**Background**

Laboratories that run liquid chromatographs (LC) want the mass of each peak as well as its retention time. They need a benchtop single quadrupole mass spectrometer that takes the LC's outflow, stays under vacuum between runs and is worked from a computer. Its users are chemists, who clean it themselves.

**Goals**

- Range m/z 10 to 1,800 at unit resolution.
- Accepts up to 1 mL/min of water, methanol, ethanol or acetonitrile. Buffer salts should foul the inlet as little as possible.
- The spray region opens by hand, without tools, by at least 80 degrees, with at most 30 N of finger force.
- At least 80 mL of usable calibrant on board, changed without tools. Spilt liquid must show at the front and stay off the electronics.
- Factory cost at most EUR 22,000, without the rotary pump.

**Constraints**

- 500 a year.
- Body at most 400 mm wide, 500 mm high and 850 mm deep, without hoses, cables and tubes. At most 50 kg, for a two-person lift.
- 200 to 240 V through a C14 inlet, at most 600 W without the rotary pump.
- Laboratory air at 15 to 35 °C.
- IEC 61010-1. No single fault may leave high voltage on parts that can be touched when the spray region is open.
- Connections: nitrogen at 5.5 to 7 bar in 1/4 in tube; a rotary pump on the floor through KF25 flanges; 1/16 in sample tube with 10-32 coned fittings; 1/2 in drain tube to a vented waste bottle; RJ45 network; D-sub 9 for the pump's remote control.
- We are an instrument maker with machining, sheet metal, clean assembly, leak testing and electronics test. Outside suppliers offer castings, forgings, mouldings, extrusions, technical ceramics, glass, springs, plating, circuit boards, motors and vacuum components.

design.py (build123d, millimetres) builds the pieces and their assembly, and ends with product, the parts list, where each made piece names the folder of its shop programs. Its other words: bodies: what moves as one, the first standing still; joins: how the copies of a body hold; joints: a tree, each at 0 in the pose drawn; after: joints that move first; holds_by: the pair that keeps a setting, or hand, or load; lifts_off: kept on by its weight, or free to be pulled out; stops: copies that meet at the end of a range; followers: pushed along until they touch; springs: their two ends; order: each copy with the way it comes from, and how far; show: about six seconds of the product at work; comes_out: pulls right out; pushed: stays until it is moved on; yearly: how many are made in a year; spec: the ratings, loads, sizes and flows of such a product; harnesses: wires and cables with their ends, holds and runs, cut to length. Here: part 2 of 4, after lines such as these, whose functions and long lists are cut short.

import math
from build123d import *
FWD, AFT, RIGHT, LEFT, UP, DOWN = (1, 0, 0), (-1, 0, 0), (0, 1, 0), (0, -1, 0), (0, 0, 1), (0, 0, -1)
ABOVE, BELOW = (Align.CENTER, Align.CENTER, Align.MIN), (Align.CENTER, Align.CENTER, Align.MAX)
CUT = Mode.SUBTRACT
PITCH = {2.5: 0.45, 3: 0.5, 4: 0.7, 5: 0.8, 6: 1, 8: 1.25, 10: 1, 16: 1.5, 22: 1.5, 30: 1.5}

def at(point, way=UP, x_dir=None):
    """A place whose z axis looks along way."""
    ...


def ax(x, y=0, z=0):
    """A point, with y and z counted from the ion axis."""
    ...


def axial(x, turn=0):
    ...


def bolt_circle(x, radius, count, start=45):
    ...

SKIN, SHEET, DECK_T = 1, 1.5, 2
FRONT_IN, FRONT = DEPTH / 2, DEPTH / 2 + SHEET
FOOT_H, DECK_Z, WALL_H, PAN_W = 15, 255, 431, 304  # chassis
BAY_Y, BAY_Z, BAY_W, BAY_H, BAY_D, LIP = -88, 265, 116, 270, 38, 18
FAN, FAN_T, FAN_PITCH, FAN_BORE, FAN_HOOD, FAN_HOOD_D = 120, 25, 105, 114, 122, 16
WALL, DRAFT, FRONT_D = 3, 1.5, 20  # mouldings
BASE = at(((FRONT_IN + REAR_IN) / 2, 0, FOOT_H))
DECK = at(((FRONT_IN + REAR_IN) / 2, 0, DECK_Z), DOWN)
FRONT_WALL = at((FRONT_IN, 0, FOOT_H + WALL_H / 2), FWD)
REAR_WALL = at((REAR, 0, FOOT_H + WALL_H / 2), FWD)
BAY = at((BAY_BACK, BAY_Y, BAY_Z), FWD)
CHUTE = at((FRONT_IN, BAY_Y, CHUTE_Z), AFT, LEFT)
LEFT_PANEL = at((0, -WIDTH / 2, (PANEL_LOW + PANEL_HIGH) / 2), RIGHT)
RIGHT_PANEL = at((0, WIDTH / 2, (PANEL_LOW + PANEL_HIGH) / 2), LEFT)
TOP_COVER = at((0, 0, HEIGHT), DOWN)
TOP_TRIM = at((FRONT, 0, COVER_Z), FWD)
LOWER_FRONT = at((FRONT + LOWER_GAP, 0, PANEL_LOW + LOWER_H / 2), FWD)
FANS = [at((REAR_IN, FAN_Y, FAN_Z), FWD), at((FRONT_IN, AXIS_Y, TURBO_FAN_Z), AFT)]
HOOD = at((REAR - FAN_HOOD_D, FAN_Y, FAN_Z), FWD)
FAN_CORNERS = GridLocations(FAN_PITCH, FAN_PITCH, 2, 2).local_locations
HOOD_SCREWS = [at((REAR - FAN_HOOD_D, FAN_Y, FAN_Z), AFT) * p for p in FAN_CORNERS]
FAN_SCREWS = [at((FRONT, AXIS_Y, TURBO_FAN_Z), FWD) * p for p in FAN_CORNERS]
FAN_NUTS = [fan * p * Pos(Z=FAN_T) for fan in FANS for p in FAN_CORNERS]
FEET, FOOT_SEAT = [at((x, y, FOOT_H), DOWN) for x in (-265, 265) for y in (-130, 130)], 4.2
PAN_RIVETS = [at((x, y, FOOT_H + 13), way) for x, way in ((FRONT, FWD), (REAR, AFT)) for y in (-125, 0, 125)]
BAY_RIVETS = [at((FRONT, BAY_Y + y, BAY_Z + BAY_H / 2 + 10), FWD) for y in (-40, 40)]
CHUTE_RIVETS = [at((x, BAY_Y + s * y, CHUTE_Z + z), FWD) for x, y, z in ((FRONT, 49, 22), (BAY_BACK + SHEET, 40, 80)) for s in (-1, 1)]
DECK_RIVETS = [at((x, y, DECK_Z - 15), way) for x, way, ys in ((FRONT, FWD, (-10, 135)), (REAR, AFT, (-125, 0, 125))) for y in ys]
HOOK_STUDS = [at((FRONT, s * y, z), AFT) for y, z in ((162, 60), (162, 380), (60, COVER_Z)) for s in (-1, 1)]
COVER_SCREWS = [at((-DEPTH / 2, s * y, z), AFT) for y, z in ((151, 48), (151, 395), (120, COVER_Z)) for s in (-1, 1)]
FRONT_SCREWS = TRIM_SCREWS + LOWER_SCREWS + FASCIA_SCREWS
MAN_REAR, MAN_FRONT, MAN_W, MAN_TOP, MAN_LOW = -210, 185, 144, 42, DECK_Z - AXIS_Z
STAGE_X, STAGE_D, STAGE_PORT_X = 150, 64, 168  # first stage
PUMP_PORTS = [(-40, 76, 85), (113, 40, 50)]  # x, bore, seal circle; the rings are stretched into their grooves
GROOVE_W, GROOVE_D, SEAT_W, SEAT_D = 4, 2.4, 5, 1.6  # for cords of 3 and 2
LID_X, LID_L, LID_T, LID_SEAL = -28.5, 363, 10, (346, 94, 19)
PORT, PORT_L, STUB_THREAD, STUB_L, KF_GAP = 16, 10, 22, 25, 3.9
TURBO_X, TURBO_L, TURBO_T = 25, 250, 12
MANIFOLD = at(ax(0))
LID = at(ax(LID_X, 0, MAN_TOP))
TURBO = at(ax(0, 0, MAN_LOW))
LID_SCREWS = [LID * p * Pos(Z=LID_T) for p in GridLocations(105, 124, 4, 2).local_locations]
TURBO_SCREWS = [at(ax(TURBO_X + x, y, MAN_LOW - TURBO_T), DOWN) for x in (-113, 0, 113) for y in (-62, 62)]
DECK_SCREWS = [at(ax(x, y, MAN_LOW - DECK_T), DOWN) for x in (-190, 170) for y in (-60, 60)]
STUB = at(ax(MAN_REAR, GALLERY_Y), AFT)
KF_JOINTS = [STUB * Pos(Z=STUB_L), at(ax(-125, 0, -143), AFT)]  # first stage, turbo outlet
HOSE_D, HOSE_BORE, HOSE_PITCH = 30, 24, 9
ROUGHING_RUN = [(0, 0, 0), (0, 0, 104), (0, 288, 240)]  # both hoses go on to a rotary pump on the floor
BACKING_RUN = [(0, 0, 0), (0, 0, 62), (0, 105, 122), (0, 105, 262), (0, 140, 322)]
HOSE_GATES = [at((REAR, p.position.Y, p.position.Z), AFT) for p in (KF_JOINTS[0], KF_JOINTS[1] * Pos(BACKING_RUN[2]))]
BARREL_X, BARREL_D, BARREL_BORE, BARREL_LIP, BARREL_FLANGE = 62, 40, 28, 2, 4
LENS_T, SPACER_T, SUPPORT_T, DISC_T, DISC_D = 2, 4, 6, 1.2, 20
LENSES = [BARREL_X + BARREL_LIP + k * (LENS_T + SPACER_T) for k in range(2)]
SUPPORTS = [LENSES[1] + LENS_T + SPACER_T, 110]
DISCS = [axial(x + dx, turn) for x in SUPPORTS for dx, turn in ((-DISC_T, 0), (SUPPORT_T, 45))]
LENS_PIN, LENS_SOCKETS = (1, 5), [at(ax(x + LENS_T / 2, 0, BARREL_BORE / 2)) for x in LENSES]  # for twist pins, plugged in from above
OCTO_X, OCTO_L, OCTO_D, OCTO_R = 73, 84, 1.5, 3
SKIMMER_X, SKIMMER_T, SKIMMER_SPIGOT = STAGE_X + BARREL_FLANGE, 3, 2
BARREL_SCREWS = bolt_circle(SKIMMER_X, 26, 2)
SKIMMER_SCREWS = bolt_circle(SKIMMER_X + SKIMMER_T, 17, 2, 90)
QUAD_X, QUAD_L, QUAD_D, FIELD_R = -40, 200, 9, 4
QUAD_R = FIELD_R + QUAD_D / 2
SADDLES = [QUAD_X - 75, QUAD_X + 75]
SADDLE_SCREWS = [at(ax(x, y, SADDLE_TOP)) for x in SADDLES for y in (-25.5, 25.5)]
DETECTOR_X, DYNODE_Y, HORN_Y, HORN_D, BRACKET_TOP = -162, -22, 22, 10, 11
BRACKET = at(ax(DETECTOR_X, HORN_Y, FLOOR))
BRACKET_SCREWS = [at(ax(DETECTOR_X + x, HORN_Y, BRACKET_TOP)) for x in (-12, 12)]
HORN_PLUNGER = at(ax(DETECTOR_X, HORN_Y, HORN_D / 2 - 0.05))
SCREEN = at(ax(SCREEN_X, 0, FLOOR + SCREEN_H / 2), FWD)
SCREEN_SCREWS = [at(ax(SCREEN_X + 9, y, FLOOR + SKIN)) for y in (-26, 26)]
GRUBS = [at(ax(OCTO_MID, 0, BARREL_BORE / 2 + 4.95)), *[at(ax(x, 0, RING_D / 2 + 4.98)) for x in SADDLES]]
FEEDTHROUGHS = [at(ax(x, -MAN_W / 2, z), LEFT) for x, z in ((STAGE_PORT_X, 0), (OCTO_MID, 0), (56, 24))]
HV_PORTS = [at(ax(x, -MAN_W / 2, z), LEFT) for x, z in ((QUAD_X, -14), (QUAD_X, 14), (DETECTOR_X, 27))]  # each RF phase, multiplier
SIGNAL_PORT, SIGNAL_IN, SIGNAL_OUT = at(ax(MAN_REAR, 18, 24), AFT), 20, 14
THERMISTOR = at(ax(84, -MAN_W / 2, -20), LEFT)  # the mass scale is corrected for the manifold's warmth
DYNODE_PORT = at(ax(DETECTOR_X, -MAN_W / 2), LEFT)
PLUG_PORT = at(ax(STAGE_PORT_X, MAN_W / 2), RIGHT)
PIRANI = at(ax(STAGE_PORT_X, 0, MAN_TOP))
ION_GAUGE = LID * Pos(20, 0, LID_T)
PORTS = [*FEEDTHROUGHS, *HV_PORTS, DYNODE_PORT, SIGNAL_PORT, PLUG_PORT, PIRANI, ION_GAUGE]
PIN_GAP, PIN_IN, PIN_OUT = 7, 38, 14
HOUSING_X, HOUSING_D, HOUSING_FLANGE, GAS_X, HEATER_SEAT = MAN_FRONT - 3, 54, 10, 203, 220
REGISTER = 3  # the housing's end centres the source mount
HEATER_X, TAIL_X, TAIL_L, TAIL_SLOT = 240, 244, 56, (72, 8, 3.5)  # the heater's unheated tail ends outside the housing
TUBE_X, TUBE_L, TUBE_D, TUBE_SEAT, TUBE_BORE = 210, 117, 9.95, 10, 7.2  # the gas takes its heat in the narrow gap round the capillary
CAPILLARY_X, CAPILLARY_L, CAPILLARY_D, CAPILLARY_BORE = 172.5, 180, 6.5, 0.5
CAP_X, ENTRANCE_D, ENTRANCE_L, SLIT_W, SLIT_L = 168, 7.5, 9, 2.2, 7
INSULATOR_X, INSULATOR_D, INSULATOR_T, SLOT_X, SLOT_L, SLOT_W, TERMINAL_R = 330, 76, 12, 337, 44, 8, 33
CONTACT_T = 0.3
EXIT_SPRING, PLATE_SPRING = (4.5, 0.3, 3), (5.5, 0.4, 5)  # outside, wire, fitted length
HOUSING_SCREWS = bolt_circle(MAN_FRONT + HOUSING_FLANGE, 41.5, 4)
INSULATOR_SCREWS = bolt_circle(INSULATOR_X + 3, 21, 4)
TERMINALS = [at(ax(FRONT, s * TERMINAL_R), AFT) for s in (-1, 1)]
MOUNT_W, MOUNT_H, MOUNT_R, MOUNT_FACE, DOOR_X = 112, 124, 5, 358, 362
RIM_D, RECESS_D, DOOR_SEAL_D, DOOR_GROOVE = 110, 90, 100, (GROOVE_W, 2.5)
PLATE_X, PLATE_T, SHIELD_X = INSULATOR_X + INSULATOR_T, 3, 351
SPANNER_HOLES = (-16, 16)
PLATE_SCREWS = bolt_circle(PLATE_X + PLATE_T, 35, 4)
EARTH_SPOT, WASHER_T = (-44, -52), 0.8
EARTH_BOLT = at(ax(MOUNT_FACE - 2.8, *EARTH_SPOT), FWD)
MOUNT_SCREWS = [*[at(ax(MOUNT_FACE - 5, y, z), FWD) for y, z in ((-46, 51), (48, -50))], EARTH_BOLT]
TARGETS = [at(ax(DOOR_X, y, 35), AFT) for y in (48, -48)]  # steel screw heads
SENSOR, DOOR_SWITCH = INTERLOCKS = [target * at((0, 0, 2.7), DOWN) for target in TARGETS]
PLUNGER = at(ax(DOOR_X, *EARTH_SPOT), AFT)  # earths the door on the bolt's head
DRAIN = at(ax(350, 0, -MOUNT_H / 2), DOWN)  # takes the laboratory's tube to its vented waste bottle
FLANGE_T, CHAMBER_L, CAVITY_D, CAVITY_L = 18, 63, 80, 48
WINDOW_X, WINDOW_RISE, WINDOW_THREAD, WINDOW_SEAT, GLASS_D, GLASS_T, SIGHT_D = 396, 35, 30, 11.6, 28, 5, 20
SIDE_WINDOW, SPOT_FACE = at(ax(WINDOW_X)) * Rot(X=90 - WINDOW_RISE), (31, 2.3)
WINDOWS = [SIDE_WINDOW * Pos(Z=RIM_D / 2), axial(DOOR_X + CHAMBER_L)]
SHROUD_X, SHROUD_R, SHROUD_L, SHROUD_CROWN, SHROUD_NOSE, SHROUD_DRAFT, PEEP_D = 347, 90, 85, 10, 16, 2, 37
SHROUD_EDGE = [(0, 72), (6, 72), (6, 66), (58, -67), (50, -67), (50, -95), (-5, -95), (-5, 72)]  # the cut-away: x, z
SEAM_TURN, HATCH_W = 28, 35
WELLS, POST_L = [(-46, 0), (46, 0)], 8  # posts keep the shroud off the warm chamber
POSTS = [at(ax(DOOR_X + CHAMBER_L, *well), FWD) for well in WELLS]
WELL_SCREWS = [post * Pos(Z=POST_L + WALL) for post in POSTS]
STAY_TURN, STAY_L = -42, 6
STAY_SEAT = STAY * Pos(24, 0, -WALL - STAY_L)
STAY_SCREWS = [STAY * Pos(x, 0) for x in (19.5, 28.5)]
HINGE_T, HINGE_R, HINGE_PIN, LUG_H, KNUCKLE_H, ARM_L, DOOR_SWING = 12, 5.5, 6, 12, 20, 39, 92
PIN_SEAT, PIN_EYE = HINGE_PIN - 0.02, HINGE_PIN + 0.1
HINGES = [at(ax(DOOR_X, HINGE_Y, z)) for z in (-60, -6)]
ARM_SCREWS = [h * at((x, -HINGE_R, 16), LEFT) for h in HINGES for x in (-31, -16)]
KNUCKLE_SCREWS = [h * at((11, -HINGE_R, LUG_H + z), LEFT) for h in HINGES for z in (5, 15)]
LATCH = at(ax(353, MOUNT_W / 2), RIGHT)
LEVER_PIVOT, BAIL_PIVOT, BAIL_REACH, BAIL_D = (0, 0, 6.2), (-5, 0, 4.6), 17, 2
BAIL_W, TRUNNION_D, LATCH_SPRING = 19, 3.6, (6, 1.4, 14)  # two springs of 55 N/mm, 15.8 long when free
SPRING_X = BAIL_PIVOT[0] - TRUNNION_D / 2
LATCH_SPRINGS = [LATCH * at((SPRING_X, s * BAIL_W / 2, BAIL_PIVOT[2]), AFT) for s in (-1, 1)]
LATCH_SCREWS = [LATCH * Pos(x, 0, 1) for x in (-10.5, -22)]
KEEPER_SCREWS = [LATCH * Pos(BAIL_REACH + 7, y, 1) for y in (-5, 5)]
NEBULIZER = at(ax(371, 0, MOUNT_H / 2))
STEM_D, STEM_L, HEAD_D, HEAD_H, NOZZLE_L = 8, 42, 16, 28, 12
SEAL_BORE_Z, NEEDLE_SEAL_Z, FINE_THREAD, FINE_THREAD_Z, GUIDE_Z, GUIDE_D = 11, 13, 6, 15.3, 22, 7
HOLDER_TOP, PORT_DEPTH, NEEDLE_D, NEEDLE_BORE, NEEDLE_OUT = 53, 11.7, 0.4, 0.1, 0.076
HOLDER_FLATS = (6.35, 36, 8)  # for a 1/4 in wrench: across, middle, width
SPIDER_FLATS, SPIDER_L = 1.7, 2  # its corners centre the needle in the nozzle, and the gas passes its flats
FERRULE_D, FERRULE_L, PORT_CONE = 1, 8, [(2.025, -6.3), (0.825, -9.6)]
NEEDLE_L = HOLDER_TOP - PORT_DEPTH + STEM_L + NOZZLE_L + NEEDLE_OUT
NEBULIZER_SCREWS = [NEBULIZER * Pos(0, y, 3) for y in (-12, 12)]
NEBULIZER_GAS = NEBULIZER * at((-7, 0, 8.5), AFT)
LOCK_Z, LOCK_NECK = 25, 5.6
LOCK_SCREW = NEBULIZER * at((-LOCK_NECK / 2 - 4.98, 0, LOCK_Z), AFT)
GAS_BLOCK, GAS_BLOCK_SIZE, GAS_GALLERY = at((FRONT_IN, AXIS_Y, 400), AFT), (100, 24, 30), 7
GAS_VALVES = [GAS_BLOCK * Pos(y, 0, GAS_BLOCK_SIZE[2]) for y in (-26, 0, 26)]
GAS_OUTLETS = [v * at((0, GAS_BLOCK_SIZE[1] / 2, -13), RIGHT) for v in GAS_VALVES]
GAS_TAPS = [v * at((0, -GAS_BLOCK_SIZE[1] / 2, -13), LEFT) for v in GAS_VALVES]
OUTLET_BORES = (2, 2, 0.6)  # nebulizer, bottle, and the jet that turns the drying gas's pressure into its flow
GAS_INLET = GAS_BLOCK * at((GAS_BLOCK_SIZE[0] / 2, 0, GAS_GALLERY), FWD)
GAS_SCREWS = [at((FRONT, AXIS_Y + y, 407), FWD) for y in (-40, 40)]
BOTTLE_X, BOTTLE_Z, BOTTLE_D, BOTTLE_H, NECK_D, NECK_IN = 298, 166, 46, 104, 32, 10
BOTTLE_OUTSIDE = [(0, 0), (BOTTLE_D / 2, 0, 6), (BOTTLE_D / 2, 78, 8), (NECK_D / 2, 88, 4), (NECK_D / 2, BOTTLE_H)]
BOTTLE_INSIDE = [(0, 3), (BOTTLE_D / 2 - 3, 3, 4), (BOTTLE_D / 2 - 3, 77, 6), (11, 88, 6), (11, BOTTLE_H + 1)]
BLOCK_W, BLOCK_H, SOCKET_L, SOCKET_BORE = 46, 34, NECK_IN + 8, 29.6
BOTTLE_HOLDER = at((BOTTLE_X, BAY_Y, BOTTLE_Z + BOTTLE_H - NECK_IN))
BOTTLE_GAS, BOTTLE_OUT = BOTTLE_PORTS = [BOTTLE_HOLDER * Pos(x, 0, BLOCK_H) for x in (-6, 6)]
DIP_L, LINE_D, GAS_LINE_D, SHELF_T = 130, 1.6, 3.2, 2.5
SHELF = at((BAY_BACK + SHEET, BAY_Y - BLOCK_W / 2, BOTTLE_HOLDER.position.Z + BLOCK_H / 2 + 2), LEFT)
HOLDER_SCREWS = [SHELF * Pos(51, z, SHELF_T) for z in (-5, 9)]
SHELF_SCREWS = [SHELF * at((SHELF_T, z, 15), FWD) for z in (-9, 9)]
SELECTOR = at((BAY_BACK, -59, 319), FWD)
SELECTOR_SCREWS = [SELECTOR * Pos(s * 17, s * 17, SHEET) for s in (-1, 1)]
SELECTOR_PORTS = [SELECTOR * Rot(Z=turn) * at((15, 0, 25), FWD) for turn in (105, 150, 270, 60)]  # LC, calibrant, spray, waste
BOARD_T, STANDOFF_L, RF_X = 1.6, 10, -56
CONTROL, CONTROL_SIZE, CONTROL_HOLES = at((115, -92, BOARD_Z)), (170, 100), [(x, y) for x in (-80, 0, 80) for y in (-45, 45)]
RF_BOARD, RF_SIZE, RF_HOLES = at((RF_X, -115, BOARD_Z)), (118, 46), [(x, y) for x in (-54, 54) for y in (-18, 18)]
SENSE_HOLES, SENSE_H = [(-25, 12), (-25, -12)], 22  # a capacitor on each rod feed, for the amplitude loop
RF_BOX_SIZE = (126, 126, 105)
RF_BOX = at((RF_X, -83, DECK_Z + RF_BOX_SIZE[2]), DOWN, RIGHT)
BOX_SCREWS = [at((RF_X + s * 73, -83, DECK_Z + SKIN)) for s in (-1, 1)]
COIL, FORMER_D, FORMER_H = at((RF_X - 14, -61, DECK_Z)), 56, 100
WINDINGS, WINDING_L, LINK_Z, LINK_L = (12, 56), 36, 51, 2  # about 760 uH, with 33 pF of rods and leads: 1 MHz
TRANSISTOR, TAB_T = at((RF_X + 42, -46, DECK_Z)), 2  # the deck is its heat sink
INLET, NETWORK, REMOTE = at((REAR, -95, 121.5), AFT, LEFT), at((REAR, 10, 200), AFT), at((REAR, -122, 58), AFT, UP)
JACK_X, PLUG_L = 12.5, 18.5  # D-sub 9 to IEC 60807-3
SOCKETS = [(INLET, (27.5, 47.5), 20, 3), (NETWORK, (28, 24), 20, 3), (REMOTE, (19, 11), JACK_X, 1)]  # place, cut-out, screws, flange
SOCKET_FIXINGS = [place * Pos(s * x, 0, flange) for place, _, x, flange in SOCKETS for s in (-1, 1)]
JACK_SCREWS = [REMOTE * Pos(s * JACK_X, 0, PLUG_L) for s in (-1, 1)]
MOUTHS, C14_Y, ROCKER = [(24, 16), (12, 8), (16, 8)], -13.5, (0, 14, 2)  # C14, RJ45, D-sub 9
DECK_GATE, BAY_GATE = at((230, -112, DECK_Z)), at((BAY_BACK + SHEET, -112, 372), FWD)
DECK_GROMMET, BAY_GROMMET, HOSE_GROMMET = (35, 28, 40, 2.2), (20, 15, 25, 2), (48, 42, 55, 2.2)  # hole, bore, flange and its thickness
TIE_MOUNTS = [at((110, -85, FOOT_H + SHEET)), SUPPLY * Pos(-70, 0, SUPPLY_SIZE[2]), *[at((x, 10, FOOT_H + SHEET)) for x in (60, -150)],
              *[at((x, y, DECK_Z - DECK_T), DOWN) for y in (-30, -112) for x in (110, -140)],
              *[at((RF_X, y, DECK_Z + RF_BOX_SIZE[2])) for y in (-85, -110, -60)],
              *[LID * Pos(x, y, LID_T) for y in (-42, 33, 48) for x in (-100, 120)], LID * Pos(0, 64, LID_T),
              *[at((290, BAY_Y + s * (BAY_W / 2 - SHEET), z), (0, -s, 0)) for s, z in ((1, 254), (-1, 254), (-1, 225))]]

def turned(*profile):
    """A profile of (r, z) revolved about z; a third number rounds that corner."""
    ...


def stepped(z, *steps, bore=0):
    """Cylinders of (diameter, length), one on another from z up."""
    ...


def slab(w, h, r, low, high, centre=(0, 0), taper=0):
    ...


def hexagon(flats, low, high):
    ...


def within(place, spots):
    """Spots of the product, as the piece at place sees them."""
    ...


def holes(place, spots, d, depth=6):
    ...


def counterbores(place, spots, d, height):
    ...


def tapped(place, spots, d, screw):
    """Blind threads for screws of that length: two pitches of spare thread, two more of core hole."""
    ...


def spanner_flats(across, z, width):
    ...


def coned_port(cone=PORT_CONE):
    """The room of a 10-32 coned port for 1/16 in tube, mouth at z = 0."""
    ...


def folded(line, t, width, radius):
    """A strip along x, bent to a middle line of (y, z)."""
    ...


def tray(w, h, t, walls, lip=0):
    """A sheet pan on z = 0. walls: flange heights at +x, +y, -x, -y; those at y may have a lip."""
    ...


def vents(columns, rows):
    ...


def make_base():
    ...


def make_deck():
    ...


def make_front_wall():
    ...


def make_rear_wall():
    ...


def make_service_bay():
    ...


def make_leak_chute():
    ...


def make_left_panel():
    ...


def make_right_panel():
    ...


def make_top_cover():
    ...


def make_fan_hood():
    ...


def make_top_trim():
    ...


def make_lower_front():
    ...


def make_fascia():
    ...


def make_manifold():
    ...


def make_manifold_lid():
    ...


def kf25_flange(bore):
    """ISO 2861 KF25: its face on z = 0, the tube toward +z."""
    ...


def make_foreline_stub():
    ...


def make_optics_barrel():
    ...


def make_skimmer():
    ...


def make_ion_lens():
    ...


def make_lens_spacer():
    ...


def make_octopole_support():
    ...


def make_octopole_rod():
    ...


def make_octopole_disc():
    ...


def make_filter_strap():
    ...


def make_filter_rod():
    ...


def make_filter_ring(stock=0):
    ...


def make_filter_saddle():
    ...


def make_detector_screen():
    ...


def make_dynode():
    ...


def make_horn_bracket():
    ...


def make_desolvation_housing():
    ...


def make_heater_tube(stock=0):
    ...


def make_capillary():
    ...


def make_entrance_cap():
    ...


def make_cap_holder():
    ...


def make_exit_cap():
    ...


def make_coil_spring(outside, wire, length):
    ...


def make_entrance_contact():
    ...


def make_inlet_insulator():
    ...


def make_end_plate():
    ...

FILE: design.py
def make_spray_shield():
    with BuildPart() as p:
        add(turned((8, -8), (10, -8), (10, -2), (9.2, -2), (9.2, 0), (26, 0), (26, 2), (11, 10), (2, 10), (2, 7), (8, 7)))
        with Locations(*[(x, 0, 3) for x in SPANNER_HOLES]):
            Cylinder(2, 10, align=ABOVE, mode=CUT)
    return p.part


# ---- Source pieces
def make_source_mount():
    place, length = axial(FRONT), DOOR_X - FRONT
    with BuildPart() as p:
        add(slab(MOUNT_W, MOUNT_H, MOUNT_R, 0, MOUNT_FACE - FRONT))
        Cylinder(RIM_D / 2, length, align=ABOVE)
        add(stepped(0, (HOUSING_D + 0.1, REGISTER), (25, INSULATOR_X - FRONT - REGISTER), (INSULATOR_D, INSULATOR_T), (RECESS_D, length)), mode=CUT)
        holes(place, [axial(PLATE_X)], INSULATOR_D + SEAT_W, SEAT_D)  # the end plate's ring shuts off all that lies behind it
        wide, deep = DOOR_GROOVE
        add(stepped(length - deep, (DOOR_SEAL_D + wide, deep), bore=DOOR_SEAL_D - wide), mode=CUT)
        holes(place, INSULATOR_SCREWS, 4.5, length)
        holes(place, MOUNT_SCREWS, 5.5, length)  # wide, so that the mount follows the housing
        counterbores(place, [screw * Pos(Z=-WASHER_T) for screw in MOUNT_SCREWS], 11, length)
        holes(place, INTERLOCKS, 8, length)
        holes(place, [spot * Pos(Z=-13) for spot in INTERLOCKS], 11, length)
        holes(place, TERMINALS, 6.75, length)
        holes(place, TERMINALS, 8, 12)
        holes(place, [DRAIN], 10, 10)
        holes(place, [DRAIN], 9, 20)
        tapped(place, ARM_SCREWS, 4, 20)
        tapped(place, LATCH_SCREWS, 3, 8)
    return p.part


def make_spray_chamber():
    place = axial(DOOR_X)
    with BuildPart() as p:
        add(slab(MOUNT_W, MOUNT_H, 0, 0, FLANGE_T))
        fillet(p.edges().filter_by(Axis.Z), 2)
        Cylinder(RIM_D / 2, CHAMBER_L, align=ABOVE)
        Cylinder(CAVITY_D / 2, CAVITY_L, align=ABOVE, mode=CUT)
        holes(place, WINDOWS[:1], *SPOT_FACE)
        holes(place, WINDOWS, WINDOW_THREAD, 9)
        holes(place, WINDOWS, WINDOW_THREAD - 1.5, WINDOW_SEAT)
        holes(place, WINDOWS, SIGHT_D + SEAT_W, WINDOW_SEAT + SEAT_D)
        holes(place, WINDOWS, SIGHT_D, 20)
        holes(place, [NEBULIZER], STEM_D, 25)
        holes(place, [NEBULIZER], STEM_D + SEAT_W, SEAT_D)
        tapped(place, NEBULIZER_SCREWS, 3, 8)
        tapped(place, KNUCKLE_SCREWS, 4, 20)
        tapped(place, KEEPER_SCREWS, 3, 6)
        tapped(place, [*TARGETS, *POSTS, PLUNGER], 4, 8)
        holes(place, [PLUNGER], 4 - PITCH[4], FLANGE_T)
        with within(place, [STAY_SEAT]):  # a flat on the corner, for the shroud's stays
            Box(30, 20, STAY_L, align=ABOVE, mode=CUT)
        tapped(place, STAY_SCREWS, 3, 16)
    return p.part


def shroud_body(inset=0):
    r, length = SHROUD_R - inset, SHROUD_L - inset
    shoulder = (r - length * math.tan(math.radians(SHROUD_DRAFT)), length)
    with BuildPart() as p:
        with BuildSketch(Plane.XZ) as s:
            with BuildLine():
                Polyline((0, length + SHROUD_CROWN), (0, 0), (r, 0), shoulder)
                TangentArc((0, length + SHROUD_CROWN), shoulder, tangent=(1, 0))
            make_face()
            fillet(s.vertices().sort_by_distance((*shoulder, 0))[0], SHROUD_NOSE - inset)
        revolve(axis=Axis.Z)
    return p.part


def shroud_well(inset=0):
    """A screw's boss, which ends within the crown's wall, or with inset the well in it."""
    low, high = DOOR_X + CHAMBER_L + POST_L - SHROUD_X + inset, SHROUD_L + 5.5 + 2 * inset
    return Rot(Z=90) * turned((0, low), (7 - inset, low), (7.5 - inset, high), (0, high))


def shroud_seams():
    groove = Rot(X=SHROUD_DRAFT) * Rot(Z=45) * slab(0.6, 0.6, 0, -0.5, SHROUD_L)
    return [Rot(Z=s * SEAM_TURN) * Pos(0, SHROUD_R) * groove for s in (-1, 1)]


def shroud_moulding():
    place = axial(SHROUD_X)
    with BuildPart() as p:
        add(shroud_body())
        add(shroud_body(WALL), mode=CUT)
        with Locations(*WELLS):
            add(shroud_well())
            add(shroud_well(WALL), mode=CUT)
        holes(place, WELL_SCREWS, 4.5)
        with BuildSketch(Plane.ZY):
            Polygon(*SHROUD_EDGE, align=None)
        extrude(amount=2 * SHROUD_R, both=True, mode=CUT)
        add(shroud_seams(), mode=CUT)
        with BuildSketch(Plane.ZX) as hatch:  # the nebulizer's screws are reached, and its flange lifts out, here
            x, y = NEBULIZER.position.X + 10 - SHROUD_X, HATCH_W / 2
            Polygon((-1, -y - 1), (x, -y), (x, y), (-1, y + 1), align=None)
            fillet(hatch.vertices().group_by(Axis.X)[-1], 5)
        extrude(amount=2 * SHROUD_R, mode=CUT)
        counterbores(place, WINDOWS, PEEP_D, 50)
    return p.part


def make_shroud():
    with BuildPart() as p:
        add(shroud_moulding())
        holes(axial(SHROUD_X), [s * Pos(Z=1) for s in STAY_SCREWS], 3.4)
    return p.part


def make_window():
    return stepped(0, (GLASS_D, GLASS_T))


def make_window_ring():
    with BuildPart() as p:
        add(stepped(0, (WINDOW_THREAD, 6), bore=20))
        with Locations((-12, 0, 6), (12, 0, 6)):  # for a pin spanner
            Cylinder(1, 3, align=BELOW, mode=CUT)
    return p.part


def make_hinge_arm():
    with BuildPart() as p:
        add(slab(ARM_L + HINGE_R, HINGE_T, 0, 0, LUG_H + KNUCKLE_H, ((HINGE_R - ARM_L) / 2, HINGE_T / 2 - HINGE_R)))
        fillet(p.edges().filter_by(Axis.Z).group_by(Axis.X)[-1], HINGE_R)
        with Locations((0, 0, LUG_H)):  # the step's wall stops the open door
            Box(2 * HINGE_R + 0.4, 2 * HINGE_T, KNUCKLE_H, align=ABOVE, mode=CUT)
        Hole(PIN_SEAT / 2)
        holes(HINGES[0], ARM_SCREWS, 4.5, HINGE_T)
    return p.part


def make_hinge_knuckle():
    with BuildPart() as p:
        add(slab(FLANGE_T + HINGE_R, HINGE_T, 0, 0, KNUCKLE_H, ((FLANGE_T - HINGE_R) / 2, HINGE_T / 2 - HINGE_R)))
        fillet(p.edges().filter_by(Axis.Z).group_by(Axis.X)[0], HINGE_R)
        Hole(PIN_EYE / 2)
        holes(HINGES[0] * Pos(Z=LUG_H), KNUCKLE_SCREWS, 4.5, HINGE_T)
    return p.part


def nebulizer_blank():
    with BuildPart() as p:
        add(stepped(-STEM_L, (STEM_D - 0.05, STEM_L), (32, 3), (HEAD_D, HEAD_H - 3)))
        add(stepped(-STEM_L, (4, 6), (3.5, 30), (3.1, STEM_L)), mode=CUT)  # the nozzle's seat and the gas bore
        mouth = NEEDLE_SEAL_Z + 1  # the seal's bore has a lead-in; above it M6 x 0.5 and the holder's guide
        add(turned((0, SEAL_BORE_Z), (2.25, SEAL_BORE_Z), (2.25, mouth), (2.75, mouth + 0.3), (2.75, HEAD_H), (0, HEAD_H)), mode=CUT)
        add(stepped(FINE_THREAD_Z, (FINE_THREAD, GUIDE_Z - FINE_THREAD_Z), (GUIDE_D, HEAD_H)), mode=CUT)
    return p.part


def make_nebulizer_body():
    with BuildPart() as p:
        add(nebulizer_blank())
        Box(HEAD_D + 1, 40, 200, mode=Mode.INTERSECT)
        holes(NEBULIZER, NEBULIZER_SCREWS, 3.4)
        counterbores(NEBULIZER, [NEBULIZER_GAS], 10, 3)
        holes(NEBULIZER, [NEBULIZER_GAS], 5, 3.5)
        holes(NEBULIZER, [NEBULIZER_GAS], 4.2, 4.8)
        holes(NEBULIZER, [NEBULIZER_GAS], 2, 7)
        holes(NEBULIZER, [LOCK_SCREW * Pos(Z=1)], 3, 7.5)
    return p.part


def make_nebulizer_nozzle():
    with BuildPart() as p:
        add(turned((0, -NOZZLE_L), (0.8, -NOZZLE_L), (3.95, -3), (3.95, 0), (1.99, 0), (1.99, 4), (0, 4)))
        add(turned((0, -NOZZLE_L), (0.3, -NOZZLE_L), (0.3, -8.42), (1, -8), (1, 2.7), (1.75, 4), (0, 4)), mode=CUT)  # two cones lead the needle in
    return p.part


def make_needle_holder(cone=PORT_CONE):
    with BuildPart() as p:
        nose = NEEDLE_SEAL_Z - 1.5  # then the O-ring's groove, a land, M6 x 0.5, its relief and the guided shank
        add(stepped(nose, (4.3, 0.8), (2.9, 1.4), (4.3, 2.05), (FINE_THREAD, 5), (5.3, 1.5), (GUIDE_D - 0.05, HOLDER_TOP - GUIDE_Z - 0.25)))
        add(stepped(LOCK_Z - 1.7, (GUIDE_D, 3.5), bore=LOCK_NECK), mode=CUT)  # the lock screw ends the travel here
        add(stepped(nose, (2.1, 24.8), (FERRULE_D, 6)), mode=CUT)
        add(Pos(Z=HOLDER_TOP) * coned_port(cone), mode=CUT)
        spanner_flats(*HOLDER_FLATS)
    return p.part


def make_needle_ferrule():
    return stepped(-FERRULE_L, (FERRULE_D, FERRULE_L), bore=NEEDLE_D)


def make_needle_spider():
    with BuildPart() as p:
        add(hexagon(SPIDER_FLATS, 0, SPIDER_L))
        Hole(NEEDLE_D / 2)
    return p.part


def make_needle():
    return stepped(0, (NEEDLE_D, NEEDLE_L), bore=NEEDLE_BORE)


# ---- Gas and calibrant pieces
def make_gas_block():
    with BuildPart() as p:
        Box(*GAS_BLOCK_SIZE, align=ABOVE)
        holes(GAS_BLOCK, GAS_VALVES, 10, 9)
        holes(GAS_BLOCK, GAS_VALVES, 9, 17)
        holes(GAS_BLOCK, GAS_VALVES, 2.5, GAS_BLOCK_SIZE[2] - GAS_GALLERY)
        tapped(GAS_BLOCK, GAS_OUTLETS + GAS_TAPS, 5, 3.4)
        holes(GAS_BLOCK, GAS_TAPS, 2, 10)
        for outlet, bore in zip(GAS_OUTLETS, OUTLET_BORES):
            holes(GAS_BLOCK, [outlet], bore, 10)
        holes(GAS_BLOCK, [GAS_INLET], 8, 8)
        holes(GAS_BLOCK, [GAS_INLET], 7, 80)
        tapped(GAS_BLOCK, GAS_SCREWS, 4, 8)
    return p.part


def make_calibrant_bottle():
    with BuildPart() as p:
        add(turned(*BOTTLE_OUTSIDE, (0, BOTTLE_H)))  # GL32 neck
        add(turned(*BOTTLE_INSIDE, (0, BOTTLE_H + 1)), mode=CUT)
    return p.part


def make_bottle_holder():
    with BuildPart() as p:
        Box(BLOCK_W, BLOCK_W, BLOCK_H, align=ABOVE)
        add(stepped(0, (NECK_D, NECK_IN + 1.5), (SOCKET_BORE, SOCKET_L - NECK_IN - 1.5)), mode=CUT)  # GL32 round thread, DIN 168
        holes(BOTTLE_HOLDER, BOTTLE_PORTS, 6.35, 6.5)  # 1/4-28 flat-bottom ports
        holes(BOTTLE_HOLDER, BOTTLE_PORTS, 5.45, 8)
        holes(BOTTLE_HOLDER, BOTTLE_PORTS, 1.65, BLOCK_H)
        tapped(BOTTLE_HOLDER, HOLDER_SCREWS, 4, 12)
    return p.part


def make_bottle_bracket():
    with BuildPart() as p:
        add(Rot(Z=-90) * folded([(SHELF_T / 2, 24), (SHELF_T / 2, SHELF_T / 2), (78, SHELF_T / 2)], SHELF_T, BLOCK_H, SHELF_T))
        with BuildSketch():  # a slotted finger for spare tubes
            Polygon((60, -BLOCK_H), (78, -BLOCK_H), (78, 9), (64, 4), (60, 4), align=None)
            Polygon((78, 12), (78, BLOCK_H / 2), (75, BLOCK_H / 2), align=None)
            with Locations((66, 12)):
                SlotOverall(10, 2.5)
        extrude(amount=SHELF_T, mode=CUT)
        holes(SHELF, HOLDER_SCREWS + SHELF_SCREWS, 4.5)
    return p.part


def make_dip_tube():
    return stepped(-DIP_L, (LINE_D, DIP_L), bore=LINE_D / 2)


# ---- Electric pieces
def board(size, spots):
    with BuildPart() as p:
        add(slab(*size, 0, 0, BOARD_T))
        with Locations(*spots):
            Hole(1.6)
    return p.part


def make_control_board():
    return board(CONTROL_SIZE, CONTROL_HOLES)


def make_rf_board():
    return board(RF_SIZE, RF_HOLES + SENSE_HOLES)


def make_rf_box():
    w, h, depth = RF_BOX_SIZE
    with BuildPart() as p:
        add(tray(w, h, SKIN, (depth,) * 4, LIP))
        holes(RF_BOX, BOX_SCREWS, 3.4)
        with within(RF_BOX, HV_PORTS[:1]):
            add(slab(22, 80, 5, 0, 12), mode=CUT)
        with within(RF_BOX, [at((RF_X + s * w / 2, COIL.position.Y, DECK_Z + FORMER_H / 2), FWD) for s in (-1, 1)]):
            add(vents(2, 16), mode=CUT)  # the rear fan draws air over the coil
        with within(RF_BOX, [at((RF_X, RF_BOARD.position.Y, DECK_Z), FWD)]):  # cable gates
            add(slab(26, 110, 5, -w, w), mode=CUT)
    return p.part


def make_coil_former():
    with BuildPart() as p:
        Cylinder(FORMER_D / 2, FORMER_H, align=ABOVE)
        add(stepped(0, (4, 10), (FORMER_D - 8, FORMER_H)), mode=CUT)
    return p.part


def make_rf_winding():
    return stepped(0, (FORMER_D + 1, WINDING_L), bore=FORMER_D)


def make_link_winding():
    return stepped(0, (FORMER_D + 2.4, LINK_L), bore=FORMER_D)


# ---- Bought parts
def make_cap_screw(d, length):
    head, key = {2.5: (4.5, 2), 3: (5.5, 2.5), 4: (7, 3), 5: (8.5, 4), 6: (10, 5)}[d]
    return stepped(-length, (d, length), (head, d)) - hexagon(key, d / 2, d)


def make_vented_screw(length):
    return make_cap_screw(4, length) - stepped(-length, (1, length + 4))


def make_post(d, flats, stud, height, depth):
    return stepped(-stud, (d, stud)) + hexagon(flats, 0, height) - stepped(height - depth, (d, depth))


def make_button_screw(d, length):
    head = turned((0, -length), (d / 2, -length), (d / 2, 0), (0.95 * d, 0), (0.95 * d, 0.15 * d), (0.6 * d, 0.55 * d, 0.4 * d), (0, 0.55 * d))
    return head - hexagon(0.6 * d, 0.2 * d, d)


def make_tapping_screw():
    return turned((0, -13), (0.4, -13), (2.1, -9.6), (2.1, 0), (4, 0), (4, 2), (2.6, 3.5), (0, 3.5))


def make_set_screw():
    return stepped(-5, (3, 5)) - hexagon(1.5, -2, 0)


def make_nut(d, flats, height):
    return hexagon(flats, 0, height) - stepped(0, (d, height))


def make_clinch_nut(d, shank, body, height):
    return stepped(-0.9, (shank, 0.9), (body, height), bore=d)


def make_rivet(grip):
    return turned((0, 2), (3.5, 2, 1.9), (3.5, 0), (2, 0), (2, -grip), (3.5, -grip), (3.5, -grip - 2, 1.9), (0, -grip - 2))


def make_o_ring(bore, cord):
    return Torus((bore + cord) / 2, cord / 2)


def make_lid_seal():
    path = RectangleRounded(*LID_SEAL).wire()
    return sweep(Plane(path @ 0, z_dir=path % 0) * Circle(1.5), path)


def make_foot():
    return turned((2.65, 0), (15, 0), (12.5, FOOT_H), (5.5, FOOT_H), (5.5, FOOT_SEAT), (2.65, FOOT_SEAT))


def make_grommet(hole, bore, flange, lip, panel):
    return stepped(-panel - lip, (flange, lip), (hole, panel), (flange, lip), bore=bore)


def make_tie_mount():
    return slab(12, 12, 1, 0, 4) - slab(4, 12, 0, 1, 2.8)


def make_fan():
    with BuildPart() as p:
        add(slab(FAN, FAN, 6, 0, FAN_T))
        Hole(FAN_BORE / 2)
        Cylinder(21, FAN_T - 1, align=ABOVE)
        with Locations((0, 0, FAN_T / 2)), PolarLocations(38, 7):
            Box(40, 24, 1.5, rotation=(40, 0, 0))
        with Locations(*FAN_CORNERS):
            Hole(2.15)
    return p.part


def make_turbo_pump():
    outlet = TURBO.inverse() * KF_JOINTS[1] * Rot(X=180)
    with BuildPart() as p:
        add(slab(TURBO_L, MAN_W - 2, 6, -TURBO_T, 0, (TURBO_X, 0)))
        add(slab(TURBO_L - 16, 90, 10, -60, -TURBO_T, (TURBO_X, 0)))
        add(at((-100, 0, -76), FWD) * stepped(0, (104, 250), (90, 50)))
        add(outlet * kf25_flange(24))
        add(outlet * stepped(12, (28, 16), bore=24))
        for x, bore, _ in PUMP_PORTS:
            add(Pos(x, 0) * stepped(-76, (bore, 76)), mode=CUT)
        add(at((-98, 0, -76), FWD) * stepped(0, (70, 235)), mode=CUT)
        add(outlet * stepped(12, (24, 20)), mode=CUT)
        holes(TURBO, TURBO_SCREWS, 6.6, TURBO_T)
    return p.part


def make_centring_ring():
    return stepped(-2, (26, 2), (39, KF_GAP), (26, 2), bore=24)


def make_clamp_jaw(wing_nut):
    with BuildPart() as p:
        add(turned((16, -8), (27.5, -8), (27.5, 8), (16, 8), (16, 6.02), (20.5, 4.82), (20.5, -4.82), (16, -6.02)))
        with Locations((0, -32), (0, 32)):
            Box(16, 14, 12)
        split(bisect_by=Plane.YZ)
        if wing_nut:
            add(at((8, -33, 0), FWD) * (stepped(0, (9, 8)) + slab(4, 24, 1, 8, 18)))
    return p.part


def make_hose(run, radius):
    """Wire-wound PVC hose on a KF25 tail; the wire's turns are drawn as rings"""
    path = FilletPolyline((0, 0, 12), *run[1:], radius=radius).wire()
    hose = sweep(Pos(Z=12) * (Circle(HOSE_D / 2) - Circle(HOSE_BORE / 2)), path)
    turns = int(path.length / HOSE_PITCH)
    ring = stepped(-0.6, (HOSE_D + 1.2, 1.2), bore=HOSE_D - 2)
    return hose + [kf25_flange(HOSE_BORE), *[Plane(path @ (k / turns), z_dir=path % (k / turns)) * ring for k in range(1, turns)]]


def make_screw_plug():
    return stepped(-PORT_L, (PORT, PORT_L), (24, 2)) + hexagon(19, 2, 6)


def make_feedthrough():
    pins = [Pos(s * PIN_GAP / 2, 0) * stepped(-PIN_IN, (1.5, PIN_IN + PIN_OUT)) for s in (-1, 1)]
    return make_screw_plug() + stepped(4 - PIN_IN, (12, PIN_IN + PIN_OUT - 8)) + pins


def make_hv_feedthrough():
    return make_screw_plug() + stepped(-PIN_IN, (1.5, 4), (12, PIN_IN + PIN_OUT - 4))


def make_signal_feedthrough():
    return make_screw_plug() + stepped(-SIGNAL_IN, (1.5, 5), (6.3, SIGNAL_IN + SIGNAL_OUT - 5))


def make_dynode_feedthrough():
    reach = MAN_W / 2 + DYNODE_Y
    return make_screw_plug() + stepped(-reach - 6, (4, 6), (12, reach + 22))


def make_gauge(d, height):
    return make_screw_plug() + stepped(6, (16, 8), (d, height - 14))


def make_multiplier_horn():
    return turned((8, 8), (9, 8), (HORN_D / 2 - 0.05, 16), (HORN_D / 2 - 0.05, 34), (0, 34), (0, 18))


def make_gas_heater():
    tail = at((0, 0, TAIL_X - HEATER_X), AFT) * stepped(8, (3, TAIL_L - 23), (8, 15))
    return stepped(0, (18, 60), bore=TUBE_D) + tail


def make_hv_terminal():
    reach = SLOT_X - FRONT
    return stepped(-reach, (6.6, reach - 10), (8, 10), (10, 4), (6.6, 8)) - stepped(-reach, (3, 8))


def make_ball_plunger():
    reach = DOOR_X - MOUNT_FACE
    return stepped(reach - 9.4, (4, 9)) + Pos(Z=reach - 1.25) * Sphere(1.25)  # its ball stays half pressed in


def make_drain_fitting():
    return stepped(-8, (10, 8), (20, 4), (18, 20), bore=7) + (hexagon(19, 8, 24) - stepped(0, (12.7, 30))) - stepped(8, (12.7, 20))


def make_push_in(d, length):
    return stepped(-length, (d, length), (d + 3, 13)) + hexagon(d + 3, 0, 3) - stepped(-length, (2, length + 13))


def make_flangeless_nut(bore):
    return stepped(-8, (5, 3), (6.35, 7), (9, 7), bore=bore)


def make_gas_union():
    return stepped(-18, (12, 18), (16, 4), (13, 12), bore=3)


def make_sample_nut():
    with BuildPart() as p:
        add(turned((0.8, -9.3), (0.93, -9.3), (2.02, -6.3), (2.02, -3.7), (2.415, -3.7), (2.415, 4), (4.5, 4), (4.5, 12), (0.8, 12)))
        with Locations((0, 0, 8)), PolarLocations(4.7, 12):
            Cylinder(0.6, 8, mode=CUT)
    return p.part


def make_selection_valve():
    with BuildPart() as p:
        add(slab(44, 44, 3, -60, 0))
        add(turned((0, 0), (15, 0), (15, 34, 2), (8, 34), (8, 60, 6), (0, 60)))
        holes(SELECTOR, SELECTOR_SCREWS, 3, 9)
        with within(SELECTOR, SELECTOR_PORTS):
            add(coned_port(), mode=CUT)
    return p.part


def make_latch_base():
    with BuildPart() as p:
        add(slab(30, 9.7, 2, 0, 1, (-12, 0)))
        with Locations((0, -4.35), (0, 4.35)):
            Box(4.6, 1, 8.5, align=ABOVE)
        add(at(LEVER_PIVOT, RIGHT) * stepped(-6.7, (4, 0.6), (2.5, 12.2), (4, 0.6)))
        holes(LATCH, LATCH_SCREWS, 3.2)
    return p.part


def make_latch_lever():
    with BuildPart() as p:
        with BuildSketch(Plane.XZ):
            Polygon((-31, 13), (-31, 12), (-26, 10), (-22, 9), (-8, 1.4), (0, 1.4), (0, 11), (-26, 11), align=None)
            with Locations(LEVER_PIVOT[::2]):
                Circle(4.8)
        extrude(amount=6, both=True)
        Box(80, 10, 10, align=ABOVE, mode=CUT)
        for pivot, d in ((LEVER_PIVOT, 2.6), (BAIL_PIVOT, TRUNNION_D + 0.1)):
            add(at(pivot, RIGHT) * stepped(-10, (d, 20)), mode=CUT)
        counterbores(LATCH, LATCH_SCREWS, 6.2, 15)  # for screws that go in through the closed lever
    return p.part


def make_latch_trunnion():
    with BuildPart() as p:
        add(at(BAIL_PIVOT, RIGHT) * stepped(-BAIL_W / 2 - 3, (TRUNNION_D, BAIL_W + 6)))
        holes(LATCH, LATCH_SPRINGS, BAIL_D + 0.1)
    return p.part


def make_latch_bail():
    tail, nose, y, z = SPRING_X - LATCH_SPRING[2], BAIL_REACH + BAIL_D / 2, BAIL_W / 2, BAIL_PIVOT[2]
    path = FilletPolyline((tail, -y, z), (nose, -y, z), (nose, y, z), (tail, y, z), radius=1.8)
    heads = [at((tail, s * y, z), AFT) * stepped(0, (LATCH_SPRING[0], 1)) for s in (-1, 1)]
    return sweep(Plane((tail, -y, z), z_dir=FWD) * Circle(BAIL_D / 2), path) + heads


def make_latch_keeper():
    with BuildPart() as p:
        add(slab(11, 18, 1.5, 0, 1, (BAIL_REACH + 5.6, 0)))
        add(Pos(BAIL_REACH, 0) * Rot(Z=-90) * folded([(2, 0.5), (-0.5, 0.5), (-0.5, 7), (1.8, 8.7)], 1, 11, 0.5))
        holes(LATCH, KEEPER_SCREWS, 3.2)
    return p.part


def make_transistor():
    body = slab(10, 16, 0, 0, TAB_T, (0, -5)) + slab(10, 9, 0, 0, 4.8, (0, -8.5)) - stepped(0, (3.1, TAB_T))
    return body + [slab(0.8, 8, 0, 2.6, 3.1, (x, -17)) for x in (-2.54, 0, 2.54)]


def make_cased_unit(size, spots):
    return slab(*size[:2], 2, 0, size[2]) - [Pos(*spot) * stepped(0, (4, 6)) for spot in spots]


def make_socket(place, size, screw_x, flange, depth, mouth, y=0):
    with BuildPart() as p:
        add(slab(2 * screw_x + 10, size[1] + 4, 3, 0, flange))
        add(slab(size[0] - 0.4, size[1] - 0.4, 0, -depth, 3))
        add(slab(*mouth, 1, -6, 3, (0, y)), mode=CUT)
        holes(place, SOCKET_FIXINGS, 3.2)
    return p.part


def make_mains_inlet():
    fuse_drawer = slab(24, 8, 0, 1.5, 3) - slab(23, 7, 0, 1.5, 3)
    return make_socket(*SOCKETS[0], 24, MOUTHS[0], C14_Y) - fuse_drawer - slab(19.2, 13, 0, -6, 3, ROCKER[:2])


def make_mains_rocker():
    side = Plane.XZ * Polygon((-8.2, -3), (8.2, -3), (8.8, 3.2), (0, 1.8), (-8.8, 3.2), align=None)
    return Pos(ROCKER) * Rot(Y=-9) * extrude(side, 6.3, both=True)


def make_plug(mouth, body):
    return slab(mouth[0] + 0.04, mouth[1] + 0.04, 1, -6, 6) + slab(body[0], body[1], 3, 6, body[2], taper=4)


def make_pump_plug():
    with BuildPart() as p:
        add(make_plug(MOUTHS[2], (33, 15, PLUG_L)))
        holes(REMOTE, JACK_SCREWS, 3.2, PLUG_L)
    return p.part


if __name__ == "__main__":
    def each(piece, places, z=0):
        return [place * Pos(Z=z) * piece for place in places]

    m3x6, m4x8, m4x10 = make_button_screw(3, 6), make_button_screw(4, 8), make_button_screw(4, 10)
    clinch_m3, clinch_m4 = make_clinch_nut(3, 4.2, 6.3, 1.5), make_clinch_nut(4, 5.4, 7.9, 2)

    def behind(screws, grip):
        return [screw * at((0, 0, -grip), DOWN) for screw in screws]

    assembly = Compound(children=[
        BASE * make_base(),  # Base-1
        DECK * make_deck(),  # Deck-1
        FRONT_WALL * make_front_wall(),  # Front wall-1
        REAR_WALL * make_rear_wall(),  # Rear wall-1
        BAY * make_service_bay(),  # Service bay-1
        CHUTE * make_leak_chute(),  # Leak chute-1
        LEFT_PANEL * make_left_panel(),  # Left panel-1
        RIGHT_PANEL * make_right_panel(),  # Right panel-1
        TOP_COVER * make_top_cover(),  # Top cover-1
        HOOD * make_fan_hood(),  # Fan hood-1
        TOP_TRIM * make_top_trim(),  # Top trim-1
        LOWER_FRONT * make_lower_front(),  # Lower front-1
        axial(FRONT) * make_fascia(),  # Fascia-1
        *each(make_rivet(2 * SHEET), PAN_RIVETS + BAY_RIVETS),  # Chassis rivet
        *each(make_rivet(SHEET + DECK_T), DECK_RIVETS),  # Deck rivet

        *each(make_rivet(SHEET + WALL), CHUTE_RIVETS),  # Chute rivet
        *each(make_foot(), FEET),  # Foot
        *each(make_button_screw(5, 8), FEET, FOOT_SEAT),  # Foot screw
        *each(make_clinch_nut(5, 6.4, 8.7, 2), behind(FEET, SHEET)),  # Foot nut
        *each(stepped(0, (4, 8)), HOOK_STUDS),  # Hook stud
        *each(m4x8, COVER_SCREWS),  # Cover screw
        *each(clinch_m4, behind(COVER_SCREWS, SKIN + SHEET)),  # Cover nut
        *each(make_tapping_screw(), FRONT_SCREWS),  # Front screw
        *each(make_fan(), FANS),  # Fan
        *each(stepped(0, (8, FAN_HOOD_D - SKIN), bore=4.3), HOOD_SCREWS, -FAN_HOOD_D),  # Hood spacer
        *each(make_cap_screw(4, 50), HOOD_SCREWS),  # Hood screw
        *each(make_button_screw(4, 35), FAN_SCREWS),  # Fan screw
        *each(make_nut(4, 7, 3.2) + stepped(3.2, (6.4, 1.8), bore=4), FAN_NUTS),  # Fan nut
        DECK_GATE * make_grommet(*DECK_GROMMET, DECK_T),  # Deck grommet-1
        BAY_GATE * make_grommet(*BAY_GROMMET, SHEET),  # Bay grommet-1
        *each(make_grommet(*HOSE_GROMMET, SHEET), HOSE_GATES),  # Hose grommet
        *each(make_tie_mount(), TIE_MOUNTS),  # Tie mount

        MANIFOLD * make_manifold(),  # Manifold-1
        LID * make_manifold_lid(),  # Manifold lid-1
        LID * Pos(Z=-GROOVE_D / 2) * make_lid_seal(),  # Lid seal-1
        *each(make_cap_screw(5, 20), LID_SCREWS),  # Lid screw
        *each(make_cap_screw(5, 12), DECK_SCREWS),  # Deck screw
        TURBO * make_turbo_pump(),  # Turbo pump-1
        TURBO * Pos(PUMP_PORTS[0][0], 0, GROOVE_D / 2) * make_o_ring(80, 3),  # Main inlet seal-1
        TURBO * Pos(PUMP_PORTS[1][0], 0, GROOVE_D / 2) * make_o_ring(45, 3),  # Side inlet seal-1
        *each(make_cap_screw(6, 25), TURBO_SCREWS),  # Turbo screw
        *each(make_o_ring(PORT, 2), PORTS, -SEAT_D / 2),  # Port seal
        *each(make_feedthrough(), FEEDTHROUGHS),  # Feedthrough
        *each(make_hv_feedthrough(), HV_PORTS),  # HV feedthrough
        SIGNAL_PORT * make_signal_feedthrough(),  # Signal feedthrough-1
        THERMISTOR * (stepped(-8, (4, 8)) + hexagon(7, 0, 6)),  # Thermistor-1
        DYNODE_PORT * make_dynode_feedthrough(),  # Dynode feedthrough-1
        PLUG_PORT * make_screw_plug(),  # Gallery plug-1
        PIRANI * make_gauge(28, 56),  # Pirani gauge-1
        ION_GAUGE * make_gauge(50, 70),  # Ion gauge-1
        STUB * make_foreline_stub(),  # Foreline stub-1
        STUB * Pos(Z=-SEAT_D / 2) * make_o_ring(STUB_THREAD, 2),  # Stub seal-1
        *each(make_centring_ring(), KF_JOINTS),  # Centring ring
        *each(make_clamp_jaw(True), KF_JOINTS, KF_GAP / 2),  # Clamp jaw
        *each(make_clamp_jaw(False), [joint * Rot(Z=180) for joint in KF_JOINTS], KF_GAP / 2),  # Clamp back
        KF_JOINTS[0] * Pos(Z=KF_GAP) * make_hose(ROUGHING_RUN, 45),  # Roughing hose-1
        KF_JOINTS[1] * Pos(Z=KF_GAP) * make_hose(BACKING_RUN, 70),  # Backing hose-1

        axial(BARREL_X) * make_optics_barrel(),  # Optics barrel-1
        axial(STAGE_X - SEAT_D / 2) * make_o_ring(BARREL_D, 2),  # Barrel seal-1
        *each(make_cap_screw(4, 10), BARREL_SCREWS),  # Barrel screw
        axial(SKIMMER_X) * make_skimmer(),  # Skimmer-1
        *each(make_cap_screw(2.5, 8), SKIMMER_SCREWS),  # Skimmer screw
        *each(make_ion_lens(), map(axial, LENSES)),  # Ion lens
        *each(stepped(-4.5, (LENS_PIN[0], 4.5), (2.8, 8)), LENS_SOCKETS),  # Lens pin
        *each(make_lens_spacer(), map(axial, LENSES), LENS_T),  # Lens spacer
        *each(make_octopole_support(), map(axial, SUPPORTS)),  # Octopole support
        *each(make_octopole_disc(), DISCS),  # Octopole disc
        *each(make_octopole_rod(), bolt_circle(OCTO_X, OCTO_R, 8, 0)),  # Octopole rod
        *each(make_filter_rod(), bolt_circle(QUAD_X, QUAD_R, 4, 0)),  # Filter rod
        *each(make_filter_ring(), map(axial, SADDLES)),  # Filter ring
        *each(make_filter_strap(), [axial(QUAD_X - PIN_GAP / 2), axial(QUAD_X + PIN_GAP / 2, 90)], -DISC_T / 2),  # Filter strap
        *each(make_filter_saddle(), map(axial, SADDLES)),  # Filter saddle
        *each(make_vented_screw(70), SADDLE_SCREWS),  # Saddle screw
        *each(make_set_screw(), GRUBS),  # Set screw
        at(ax(DETECTOR_X, DYNODE_Y), RIGHT) * make_dynode(),  # Dynode-1
        at(ax(DETECTOR_X), RIGHT) * make_multiplier_horn(),  # Multiplier-1
        BRACKET * make_horn_bracket(),  # Horn bracket-1
        *each(make_vented_screw(50), BRACKET_SCREWS),  # Bracket screw
        HORN_PLUNGER * stepped(0, (2, 0.8), (3, 8)),  # Horn plunger-1
        SCREEN * make_detector_screen(),  # Detector screen-1
        *each(make_vented_screw(8), SCREEN_SCREWS),  # Screen screw

        axial(HOUSING_X) * make_desolvation_housing(),  # Desolvation housing-1
        axial(MAN_FRONT - SEAT_D / 2) * make_o_ring(STAGE_D, 2),  # Housing seal-1
        *each(make_cap_screw(5, 20), HOUSING_SCREWS),  # Housing screw
        axial(TUBE_X) * make_heater_tube(),  # Heater tube-1
        axial(HEATER_X) * make_gas_heater(),  # Gas heater-1
        axial(CAPILLARY_X) * make_capillary(),  # Capillary-1
        axial(CAPILLARY_X + CAPILLARY_L, 45) * make_entrance_cap(),  # Entrance cap-1
        axial(HOUSING_X + 11.3) * make_o_ring(6, 2),  # Capillary seal-1
        axial(HOUSING_X) * make_cap_holder(),  # Cap holder-1
        axial(CAP_X) * make_exit_cap(),  # Exit cap-1
        axial(CAPILLARY_X - EXIT_SPRING[2]) * make_coil_spring(*EXIT_SPRING),  # Exit spring-1
        axial(FRONT) * make_source_mount(),  # Source mount-1
        *each(make_cap_screw(4, 60), MOUNT_SCREWS[:2]),  # Mount screw
        EARTH_BOLT * (stepped(-60, (4, 60)) + hexagon(7, 0, 2.8)),  # Earth bolt-1
        *each(stepped(0, (9, WASHER_T), bore=4.3), MOUNT_SCREWS, -WASHER_T),  # Mount washer
        *each(clinch_m4, [at((FRONT_IN, s.position.Y, s.position.Z), AFT) for s in MOUNT_SCREWS]),  # Mount nut
        axial(INSULATOR_X) * make_inlet_insulator(),  # Inlet insulator-1
        *each(make_button_screw(4, 40), INSULATOR_SCREWS),  # Insulator screw
        *each(make_hv_terminal(), TERMINALS),  # HV terminal
        axial(SLOT_X, -90) * make_entrance_contact(),  # Entrance contact-1
        at(ax(SLOT_X + CONTACT_T, TERMINAL_R), FWD) * m3x6,  # Contact screw-1
        at(ax(SLOT_X, -TERMINAL_R), FWD) * make_coil_spring(*PLATE_SPRING),  # Plate spring-1
        axial(PLATE_X - SEAT_D / 2) * make_o_ring(INSULATOR_D, 2),  # Plate seal-1
        axial(PLATE_X) * make_end_plate(),  # End plate-1
        *each(make_cap_screw(3, 8), PLATE_SCREWS),  # Plate screw
        axial(SHIELD_X) * make_spray_shield(),  # Spray shield-1
        axial(DOOR_X - DOOR_GROOVE[1] / 2) * make_o_ring(95, 3),  # Door seal-1
        SENSOR * stepped(-50, (6.6, 15), (8, 35)),  # Door sensor-1
        DOOR_SWITCH * stepped(-50, (6.6, 15), (8, 33), (4, 2.5)),  # Door switch-1
        *each(m4x8, TARGETS),  # Target screw
        PLUNGER * make_ball_plunger(),  # Earth plunger-1
        DRAIN * make_drain_fitting(),  # Drain fitting-1

        *each(make_hinge_arm(), HINGES),  # Hinge arm
        *each(stepped(0, (HINGE_PIN, 30)), HINGES),  # Hinge pin
        *each(make_cap_screw(4, 20), ARM_SCREWS),  # Arm screw
        *each(make_hinge_knuckle(), HINGES, LUG_H),  # Hinge knuckle
        *each(make_cap_screw(4, 20), KNUCKLE_SCREWS),  # Knuckle screw
        LATCH * make_latch_base(),  # Latch base-1
        LATCH * make_latch_lever(),  # Latch lever-1
